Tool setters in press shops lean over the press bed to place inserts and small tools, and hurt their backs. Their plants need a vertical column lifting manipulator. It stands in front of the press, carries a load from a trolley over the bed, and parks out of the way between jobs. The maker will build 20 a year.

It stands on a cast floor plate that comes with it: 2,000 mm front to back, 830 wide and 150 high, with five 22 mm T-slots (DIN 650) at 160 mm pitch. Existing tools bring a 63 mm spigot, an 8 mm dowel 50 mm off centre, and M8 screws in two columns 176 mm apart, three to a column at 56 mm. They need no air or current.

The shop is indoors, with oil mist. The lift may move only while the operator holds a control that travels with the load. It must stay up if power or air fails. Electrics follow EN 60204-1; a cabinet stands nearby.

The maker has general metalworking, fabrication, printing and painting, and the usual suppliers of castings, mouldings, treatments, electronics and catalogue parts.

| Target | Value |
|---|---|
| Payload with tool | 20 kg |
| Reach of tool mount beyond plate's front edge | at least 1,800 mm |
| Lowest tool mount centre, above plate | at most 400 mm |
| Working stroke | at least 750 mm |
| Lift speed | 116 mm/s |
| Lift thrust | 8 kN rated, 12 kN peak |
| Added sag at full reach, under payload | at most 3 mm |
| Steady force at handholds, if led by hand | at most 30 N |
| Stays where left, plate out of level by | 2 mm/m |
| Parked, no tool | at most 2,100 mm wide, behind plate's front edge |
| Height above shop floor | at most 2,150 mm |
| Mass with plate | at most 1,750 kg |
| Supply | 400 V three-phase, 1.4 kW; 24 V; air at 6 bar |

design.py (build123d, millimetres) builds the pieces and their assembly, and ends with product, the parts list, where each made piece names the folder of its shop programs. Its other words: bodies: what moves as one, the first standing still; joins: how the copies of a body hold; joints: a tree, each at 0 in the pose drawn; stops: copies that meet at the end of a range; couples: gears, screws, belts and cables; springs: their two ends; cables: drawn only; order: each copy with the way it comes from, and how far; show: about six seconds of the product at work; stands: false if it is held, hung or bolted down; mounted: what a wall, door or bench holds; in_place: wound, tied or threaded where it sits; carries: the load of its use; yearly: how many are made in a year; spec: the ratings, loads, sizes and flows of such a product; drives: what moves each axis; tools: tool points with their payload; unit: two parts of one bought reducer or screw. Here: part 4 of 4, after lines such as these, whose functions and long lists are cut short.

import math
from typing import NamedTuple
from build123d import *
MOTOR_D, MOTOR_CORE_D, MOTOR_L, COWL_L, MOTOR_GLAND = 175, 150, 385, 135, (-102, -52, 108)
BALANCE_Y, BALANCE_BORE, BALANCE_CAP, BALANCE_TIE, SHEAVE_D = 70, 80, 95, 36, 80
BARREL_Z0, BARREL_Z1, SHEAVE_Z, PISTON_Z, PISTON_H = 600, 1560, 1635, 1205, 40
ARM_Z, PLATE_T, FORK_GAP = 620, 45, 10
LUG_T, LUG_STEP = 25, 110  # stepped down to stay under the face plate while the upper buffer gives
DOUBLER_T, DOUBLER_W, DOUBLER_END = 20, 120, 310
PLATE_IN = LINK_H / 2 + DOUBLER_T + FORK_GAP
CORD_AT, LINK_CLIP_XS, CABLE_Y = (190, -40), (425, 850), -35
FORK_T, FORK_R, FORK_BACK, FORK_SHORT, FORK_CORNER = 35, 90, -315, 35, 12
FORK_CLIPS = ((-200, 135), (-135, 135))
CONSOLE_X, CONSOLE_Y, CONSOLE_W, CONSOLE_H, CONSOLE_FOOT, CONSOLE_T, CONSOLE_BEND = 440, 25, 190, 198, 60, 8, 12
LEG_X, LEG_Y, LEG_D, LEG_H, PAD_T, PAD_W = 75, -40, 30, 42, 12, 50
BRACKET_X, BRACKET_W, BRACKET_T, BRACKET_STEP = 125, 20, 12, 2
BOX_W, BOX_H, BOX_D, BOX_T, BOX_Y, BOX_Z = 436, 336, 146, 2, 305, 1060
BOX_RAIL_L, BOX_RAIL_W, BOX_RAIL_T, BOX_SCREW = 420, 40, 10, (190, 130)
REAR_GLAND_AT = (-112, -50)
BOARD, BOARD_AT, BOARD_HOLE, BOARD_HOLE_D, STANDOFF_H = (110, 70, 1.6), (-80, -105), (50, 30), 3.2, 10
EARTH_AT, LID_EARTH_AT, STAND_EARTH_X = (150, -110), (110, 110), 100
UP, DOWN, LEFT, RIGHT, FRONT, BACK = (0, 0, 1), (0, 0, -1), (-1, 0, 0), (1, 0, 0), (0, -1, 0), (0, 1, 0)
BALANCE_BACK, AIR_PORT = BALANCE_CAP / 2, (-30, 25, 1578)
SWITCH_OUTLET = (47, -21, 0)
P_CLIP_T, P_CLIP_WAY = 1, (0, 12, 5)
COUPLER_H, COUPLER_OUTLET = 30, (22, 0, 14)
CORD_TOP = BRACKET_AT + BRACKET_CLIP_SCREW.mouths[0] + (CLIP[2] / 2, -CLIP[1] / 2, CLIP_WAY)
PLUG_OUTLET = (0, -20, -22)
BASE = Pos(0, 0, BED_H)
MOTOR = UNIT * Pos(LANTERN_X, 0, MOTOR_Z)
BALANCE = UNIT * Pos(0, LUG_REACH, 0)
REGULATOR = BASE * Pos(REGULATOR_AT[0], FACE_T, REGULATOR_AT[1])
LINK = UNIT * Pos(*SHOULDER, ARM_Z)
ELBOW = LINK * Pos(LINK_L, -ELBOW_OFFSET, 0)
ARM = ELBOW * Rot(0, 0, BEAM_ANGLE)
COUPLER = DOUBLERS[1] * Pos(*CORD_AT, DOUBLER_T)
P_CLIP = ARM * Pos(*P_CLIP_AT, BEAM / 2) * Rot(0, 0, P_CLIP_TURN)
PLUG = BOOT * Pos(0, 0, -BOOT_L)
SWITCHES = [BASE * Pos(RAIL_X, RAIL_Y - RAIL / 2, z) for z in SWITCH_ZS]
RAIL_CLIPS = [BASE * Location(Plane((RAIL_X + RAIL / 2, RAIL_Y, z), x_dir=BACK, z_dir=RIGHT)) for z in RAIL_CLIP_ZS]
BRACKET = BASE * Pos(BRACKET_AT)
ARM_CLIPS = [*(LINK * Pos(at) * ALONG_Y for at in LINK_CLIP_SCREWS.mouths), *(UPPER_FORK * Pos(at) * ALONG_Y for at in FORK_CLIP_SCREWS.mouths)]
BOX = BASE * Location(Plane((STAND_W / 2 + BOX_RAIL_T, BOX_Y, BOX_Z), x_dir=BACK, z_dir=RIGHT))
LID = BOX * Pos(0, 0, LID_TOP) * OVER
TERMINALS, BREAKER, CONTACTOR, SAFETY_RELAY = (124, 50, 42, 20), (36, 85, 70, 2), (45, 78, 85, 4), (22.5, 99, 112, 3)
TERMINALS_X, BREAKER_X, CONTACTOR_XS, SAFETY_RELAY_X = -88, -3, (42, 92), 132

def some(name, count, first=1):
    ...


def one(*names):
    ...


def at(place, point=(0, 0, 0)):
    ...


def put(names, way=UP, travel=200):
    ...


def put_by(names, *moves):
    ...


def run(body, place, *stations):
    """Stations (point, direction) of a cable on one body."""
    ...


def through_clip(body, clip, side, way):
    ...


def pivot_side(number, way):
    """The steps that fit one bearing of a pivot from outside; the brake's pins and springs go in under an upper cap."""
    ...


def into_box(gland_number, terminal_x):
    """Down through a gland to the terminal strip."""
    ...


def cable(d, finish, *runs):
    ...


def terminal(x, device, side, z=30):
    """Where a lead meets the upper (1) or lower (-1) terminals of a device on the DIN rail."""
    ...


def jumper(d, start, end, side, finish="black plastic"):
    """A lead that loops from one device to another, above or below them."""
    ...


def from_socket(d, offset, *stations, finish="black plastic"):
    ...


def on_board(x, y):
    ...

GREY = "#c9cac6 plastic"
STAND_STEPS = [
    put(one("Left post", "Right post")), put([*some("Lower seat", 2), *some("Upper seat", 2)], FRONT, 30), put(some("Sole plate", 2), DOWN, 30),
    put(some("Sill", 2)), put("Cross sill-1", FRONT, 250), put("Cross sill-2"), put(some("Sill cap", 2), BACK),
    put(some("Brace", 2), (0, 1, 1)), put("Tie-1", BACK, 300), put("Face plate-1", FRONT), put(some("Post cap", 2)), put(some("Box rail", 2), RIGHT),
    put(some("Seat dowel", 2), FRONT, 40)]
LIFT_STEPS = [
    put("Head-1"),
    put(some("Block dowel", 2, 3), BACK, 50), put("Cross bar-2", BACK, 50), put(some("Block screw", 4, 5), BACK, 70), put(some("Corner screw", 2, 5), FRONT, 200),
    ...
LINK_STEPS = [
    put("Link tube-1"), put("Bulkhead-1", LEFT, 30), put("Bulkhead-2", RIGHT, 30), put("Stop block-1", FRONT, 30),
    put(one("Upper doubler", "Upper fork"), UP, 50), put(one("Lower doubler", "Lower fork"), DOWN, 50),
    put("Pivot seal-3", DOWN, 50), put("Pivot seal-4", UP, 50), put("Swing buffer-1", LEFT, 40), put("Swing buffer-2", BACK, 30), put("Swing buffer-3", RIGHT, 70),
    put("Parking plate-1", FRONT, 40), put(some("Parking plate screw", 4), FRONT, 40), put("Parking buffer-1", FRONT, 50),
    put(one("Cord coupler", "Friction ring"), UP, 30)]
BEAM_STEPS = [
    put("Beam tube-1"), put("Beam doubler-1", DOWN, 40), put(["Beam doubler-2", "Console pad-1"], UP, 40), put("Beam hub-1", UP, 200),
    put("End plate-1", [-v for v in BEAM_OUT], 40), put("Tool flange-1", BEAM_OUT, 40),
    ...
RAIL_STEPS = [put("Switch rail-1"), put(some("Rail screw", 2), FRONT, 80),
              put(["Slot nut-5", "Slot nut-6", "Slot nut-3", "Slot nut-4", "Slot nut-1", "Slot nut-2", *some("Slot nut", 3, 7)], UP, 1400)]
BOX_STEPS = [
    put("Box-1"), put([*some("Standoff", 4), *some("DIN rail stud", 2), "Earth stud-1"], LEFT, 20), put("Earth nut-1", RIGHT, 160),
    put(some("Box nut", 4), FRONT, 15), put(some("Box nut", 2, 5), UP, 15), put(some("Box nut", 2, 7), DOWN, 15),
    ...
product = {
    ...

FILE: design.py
    # Supply, from the control cabinet through the cabinet socket:
    #   400 V three-phase, 2.7 A, from the inverter: both contactors, terminal strip, motor cable, lift motor.
    #   24 V, 1.6 A: circuit breaker; from there safety relay, contactor coils, pendant, and the interface board with its fuse T2A.
    #   Earth: the box's stud; from there the lid's stud, the stand's screw, and by the DIN rail the motor cable's green core.
    # Lift brake, 1 A: from the board through the fourth poles of both contactors and back, by the motor cable to the coil, and to the board's
    # transistor, whose state the cabinet reads back. Lift encoder: CAN, in the motor cable. The fan is on the rotor.
    # Upper limit, slow-down, lower limit and pressure switch: the board's four inputs, each by its own cable.
    # Up and down buttons: by pendant cable, coiled cord and terminal strip to the inverter, which runs only while one is held.
    # Stop button: two channels by the same way to the safety relay. It drops both contactors, which cut the motor and the brake's coil, and
    # watches their mirror contacts. The cores of one cable are drawn as one lead
    "cables": [
        # Motor cable; it passes behind the cord bracket, which keeps it off the coiled cord
        cable(10, GREY, run("frame", MOTOR, ((MOTOR_GLAND[0], MOTOR_GLAND[1] - 22, MOTOR_GLAND[2]), FRONT)),
              run("frame", BASE, ((-228, -255, 1718), (1, -0.4, -0.7)), ((-113, -265, 1657), (1, 0, -0.4)), ((60, -212, 1603), (1, 0.2, -0.25))),
              run("frame", BRACKET, ((0, BRACKET_STEP + 6, 37), (1, 0, -0.2))),
              run("frame", BASE, ((253, -192, 1565), (1, 0.3, -0.1)), ((390, -120, 1535), (0.7, 1, -0.35)), ((429, -15, 1450), (0.15, 1, -1)), ((432, 90, 1340), (0, 0.9, -1))),
              into_box(1, -118)),
        # Arm cable; it is the coiled cord's straight tail, and its cores run on through the coils to the coupler
        cable(8, GREY, run("frame", BASE, (CORD_TOP, RIGHT), ((227, -228, 1646), DOWN), ((227, -228, 1590), DOWN), ((267, -220, 1550), (1, 0.35, 0)),
                           ((400, -122, 1520), (0.7, 1, -0.3)), ((452, 0, 1455), (0.3, 1, -0.8)), ((470, 120, 1345), (0, 0.8, -1))), into_box(4, -70)),
        # Upper limit switch
        cable(7, GREY, run("frame", SWITCHES[0], (SWITCH_OUTLET, RIGHT)),
              run("frame", BASE, ((400, -94, 1425), (0.25, 0.4, 1)), ((412, -5, 1480), (0.3, 1, 0)), ((446, 95, 1432), (0.2, 0.9, -1))), into_box(3, -106)),
        # Slow-down and lower limit switches
        cable(8, GREY, run("frame", SWITCHES[1], (SWITCH_OUTLET, RIGHT)), run("frame", BASE, ((394, -94, 335), (-0.1, 0.3, 1))),
              *[through_clip("frame", clip, -1, 1) for clip in reversed(RAIL_CLIPS)],
              run("frame", BASE, ((380, -56, 1392), (0.7, 0.5, 0.7)), ((430, 15, 1412), (0.5, 1, -0.1)), ((456, 92, 1350), (0.1, 0.6, -1))), into_box(2, -142)),
        cable(8, GREY, run("frame", SWITCHES[2], (SWITCH_OUTLET, RIGHT)), run("frame", BASE, ((394, -72, 268), (-0.1, 0.6, 1))),
              *[through_clip("frame", clip, 1, 1) for clip in reversed(RAIL_CLIPS)],
              run("frame", BASE, ((382, -36, 1375), (1, 0.5, 0.6)), ((416, 22, 1388), (0.3, 1, -0.1)), ((420, 92, 1325), (0.1, 0.5, -1))), into_box(0, -142)),
        # Pressure switch
        cable(6, GREY, run("frame", REGULATOR, ((40, 60, 30), BACK)),
              run("frame", BASE, ((10, 160, 1600), (1, 0.2, -0.5)), ((205, 172, 1330), (0.15, 0, -1)), ((250, 185, 1070), (0.6, 0.1, -1))),
              run("frame", BOX, ((*REAR_GLAND_AT, -40), UP), ((*REAR_GLAND_AT, 9), UP), (terminal(REAR_GLAND_AT[0] - 10, TERMINALS, -1, 34), BACK))),
        # Air hose and balance rope
        cable(8, "blue plastic", run("frame", REGULATOR, ((55, 40, 0), RIGHT)), run("frame", BALANCE, (AIR_PORT, RIGHT))),
        cable(5, "steel", run("carriage", BALANCE, ((0, 0, ARM_Z + PLATE_IN + LUG_T + 50), UP)),
              run("frame", BALANCE, ((0, 0, BARREL_Z1), UP), ((0, 0, SHEAVE_Z), UP), ((SHEAVE_D / 2, 0, SHEAVE_Z + SHEAVE_D / 2), RIGHT),
                  ((SHEAVE_D, 0, SHEAVE_Z), DOWN), ((SHEAVE_D, 0, BARREL_Z1), DOWN)),
              run("piston", BALANCE, ((SHEAVE_D, 0, PISTON_Z + PISTON_H), DOWN))),
        # Pendant cable; it loops over the elbow's axis, so that the swing asks for no more length than it has when folded
        cable(8, GREY, run("link", COUPLER, (COUPLER_OUTLET, RIGHT)), run("link", LINK, ((DOUBLER_END, CABLE_Y, 129), (1, 0, -0.1))),
              *[through_clip("link", clip, -1, -1) for clip in ARM_CLIPS[:2]], run("link", ELBOW, ((FORK_BACK - 10, FORK_CLIPS[0][1], 143), (1, 0, 0.15))),
              *[through_clip("link", clip, -1, -1) for clip in ARM_CLIPS[2:]], run("link", ELBOW, ((0, 0, 165), (0.3, -1, 0))),
              run("beam", ARM, ((115, 65, 136), (1, 0, -0.5))), run("beam", P_CLIP, (P_CLIP_WAY, RIGHT)),
              run("beam", ARM, ((CONSOLE_X - LEG_X, -42, 94), (1, -0.25, 0.15)), ((CONSOLE_X - 8, -12, 102), (0.4, 1, 0))), run("beam", PLUG, (PLUG_OUTLET, BACK))),
        # Inside the box: the motor's 400 V, the 24 V, the safety relay's leads, the brake's loop through the contactors, and the signals
        from_socket(7, (-8, -8), ((CONTACTOR_XS[1] + 50, -78, 55), LEFT), (terminal(CONTACTOR_XS[1] + 8, CONTACTOR, -1, 45), BACK)),
        jumper(7, terminal(CONTACTOR_XS[1], CONTACTOR, 1), terminal(CONTACTOR_XS[0], CONTACTOR, 1), 1),
        jumper(7, terminal(CONTACTOR_XS[0] - 10, CONTACTOR, -1, 22), terminal(-36, TERMINALS, -1, 22), -1),
        from_socket(5, (-22, 8), ((60, -92, 70), LEFT), (terminal(BREAKER_X, BREAKER, -1, 45), BACK), finish="blue plastic"),
        jumper(5, terminal(BREAKER_X, BREAKER, 1, 48), terminal(-52, TERMINALS, 1, 30), 1, "blue plastic"),
        jumper(4, terminal(SAFETY_RELAY_X, SAFETY_RELAY, -1, 25), terminal(CONTACTOR_XS[1] - 10, CONTACTOR, -1, 20), -1, "blue plastic"),
        jumper(5, terminal(SAFETY_RELAY_X, SAFETY_RELAY, 1, 75), terminal(-40, TERMINALS, 1, 30), 1, "blue plastic"),
        *[cable(3, "blue plastic", run("frame", BOX, (on_board(pin, BOARD[1] / 2 - 2), BACK), ((x - 25, y, z), RIGHT), (terminal(x + 17, CONTACTOR, -1, z), BACK)))
          for pin, x, y, z in ((38, CONTACTOR_XS[0], -50, 36), (42, CONTACTOR_XS[1], -62, 32))],
        from_socket(6, (-32, -8), ((60, -112, 30), LEFT), (on_board(BOARD[0] / 2 - 2, 0), LEFT), finish="blue plastic"),
        cable(6, "blue plastic", run("frame", BOX, (terminal(-90, TERMINALS, -1, 24), FRONT), (on_board(-10, BOARD[1] / 2 - 2), FRONT))),
        from_socket(5, (8, 8), ((40, -72, 105), LEFT), ((-50, -68, 62), (-0.6, 0.3, -1)), (terminal(-66, TERMINALS, -1, 30), BACK), finish="blue plastic"),
        # Earth leads: from the socket, to the stand, to the lid
        from_socket(3, (30, 0), ((EARTH_AT[0] + 15, -70, 35), (-0.3, -1, -0.8)), ((EARTH_AT[0], EARTH_AT[1] + 4, BOX_T + 3), FRONT), finish="green plastic"),
        cable(3, "green plastic", run("frame", BOX, ((EARTH_AT[0] - 4, EARTH_AT[1], BOX_T + 3), LEFT), ((STAND_EARTH_X + 5, -BOX_SCREW[1], BOX_T + 3), LEFT))),
        cable(3, "green plastic", run("frame", BOX, ((EARTH_AT[0], EARTH_AT[1] - 4, BOX_T + 3), FRONT), ((175, -148, 50), UP), ((60, -140, 105), LEFT)),
              run("frame", LID, ((LID_EARTH_AT[0] - 4, LID_EARTH_AT[1], BOX_T + 3), RIGHT))),
    ],
    "order": [
        put("Floor plate-1"), put(some("T-bolt", 6), BACK, 850),
        {"group": "stand", "steps": STAND_STEPS}, put("@stand", UP, 100),
        put_by(some("T-bolt washer", 6), (0, 0, 200), (0, 900, 0)), put_by(some("T-bolt nut", 6), (0, 0, 200), (0, 900, 0)),
        {"group": "lift unit", "steps": LIFT_STEPS}, put("@lift unit", FRONT, 1100), put(some("Post screw", 8), FRONT, 60),
        put([*one("Balance cylinder", "Balance piston", "Balance sheave"), *some("Tie rod", 4)], UP, 1200), put(some("Cylinder screw", 4), BACK, 130),
        put("Safety valve-1", BACK, 30), put("Rope terminal-1", UP, 80), put("Rope nut-1", DOWN, 30), put("Air regulator-1", BACK, 150), put(some("Regulator screw", 2), BACK, 100),
        # Link and beam go between their plates bare, with room above and below; the pin then centres them, and all else follows from outside
        {"group": "link", "steps": LINK_STEPS}, put("@link", FRONT, 250), put("Shoulder pin-1", UP, 380), *pivot_side(1, DOWN), *pivot_side(2, UP),
        {"group": "beam", "steps": BEAM_STEPS}, put("@beam", FRONT, 250), put("Elbow pin-1", UP, 300), *pivot_side(3, DOWN), *pivot_side(4, UP),
        {"group": "switch rail", "steps": [RAIL_STEPS[0], RAIL_STEPS[2]]}, put_by("@switch rail", (0, -10, 0), (200, 0, 0)), RAIL_STEPS[1],
        put([*some("Switch base", 3), *some("Limit switch", 3)], FRONT, 50), put(some("Switch screw", 6), FRONT, 50),
        put(some("Cable clip", 3), RIGHT, 60), put(some("Clip screw", 3), RIGHT, 60), put(some("Cable clip", 4, 5), UP, 40), put(some("Clip screw", 4, 5), UP, 50),
        put("Cord bracket-1", FRONT, 40), put(some("Bracket screw", 2), FRONT, 40),
        {"put": ["Coiled cord-1"], "in_place": "threaded"},  # plugged into the coupler and drawn up to the bracket
        put("Cable clip-4", RIGHT, 60), put("Clip screw-4", FRONT, 50),  # a clip's two halves are drawn as one piece
        {"group": "box", "steps": BOX_STEPS}, put("@box", RIGHT, 60), put([*some("Box screw", 4), "Earth screw-1"], RIGHT, 170),
        {"group": "lid", "steps": [put("Box lid-1"), put("Earth stud-2", RIGHT, 20), put(["Earth nut-2", "Lid seal-1"], LEFT, 40)]}, put("@lid", RIGHT, 40),
        put(some("Lid screw", 2), UP, 20), put(some("Lid screw", 2, 3), DOWN, 20),
    ],
    "show": [
        {"move": {"lift": -130, "shoulder": -50, "elbow": 60}, "seconds": 1.8},
        {"move": {"lift": -170}, "seconds": 0.6},
        {"move": {"lift": 10, "shoulder": -95, "elbow": 145}, "seconds": 2.4},
        {"move": {"lift": -20}, "seconds": 0.5},
        {"move": {"lift": 0, "shoulder": 0, "elbow": 0}, "seconds": 2.5},
    ],
    "stands": False,
    "mounted": ["Floor plate-1"],
    "spec": {
        "grams": 1470000,  # an estimate: about 800 kg for the machine, and 670 kg for the floor plate
        "volts": 400, "watts": 1400,  # three-phase; what the 1.1 kW motor draws
        "flows": [{"of": "air", "bar": 6, "in": at(BALANCE, Vector(AIR_PORT) + (2, 0, 0)), "out": at(BALANCE, (SHEAVE_D, AIR_PORT[1], BARREL_Z1 - 5)), "bore": 6}],
    },
}
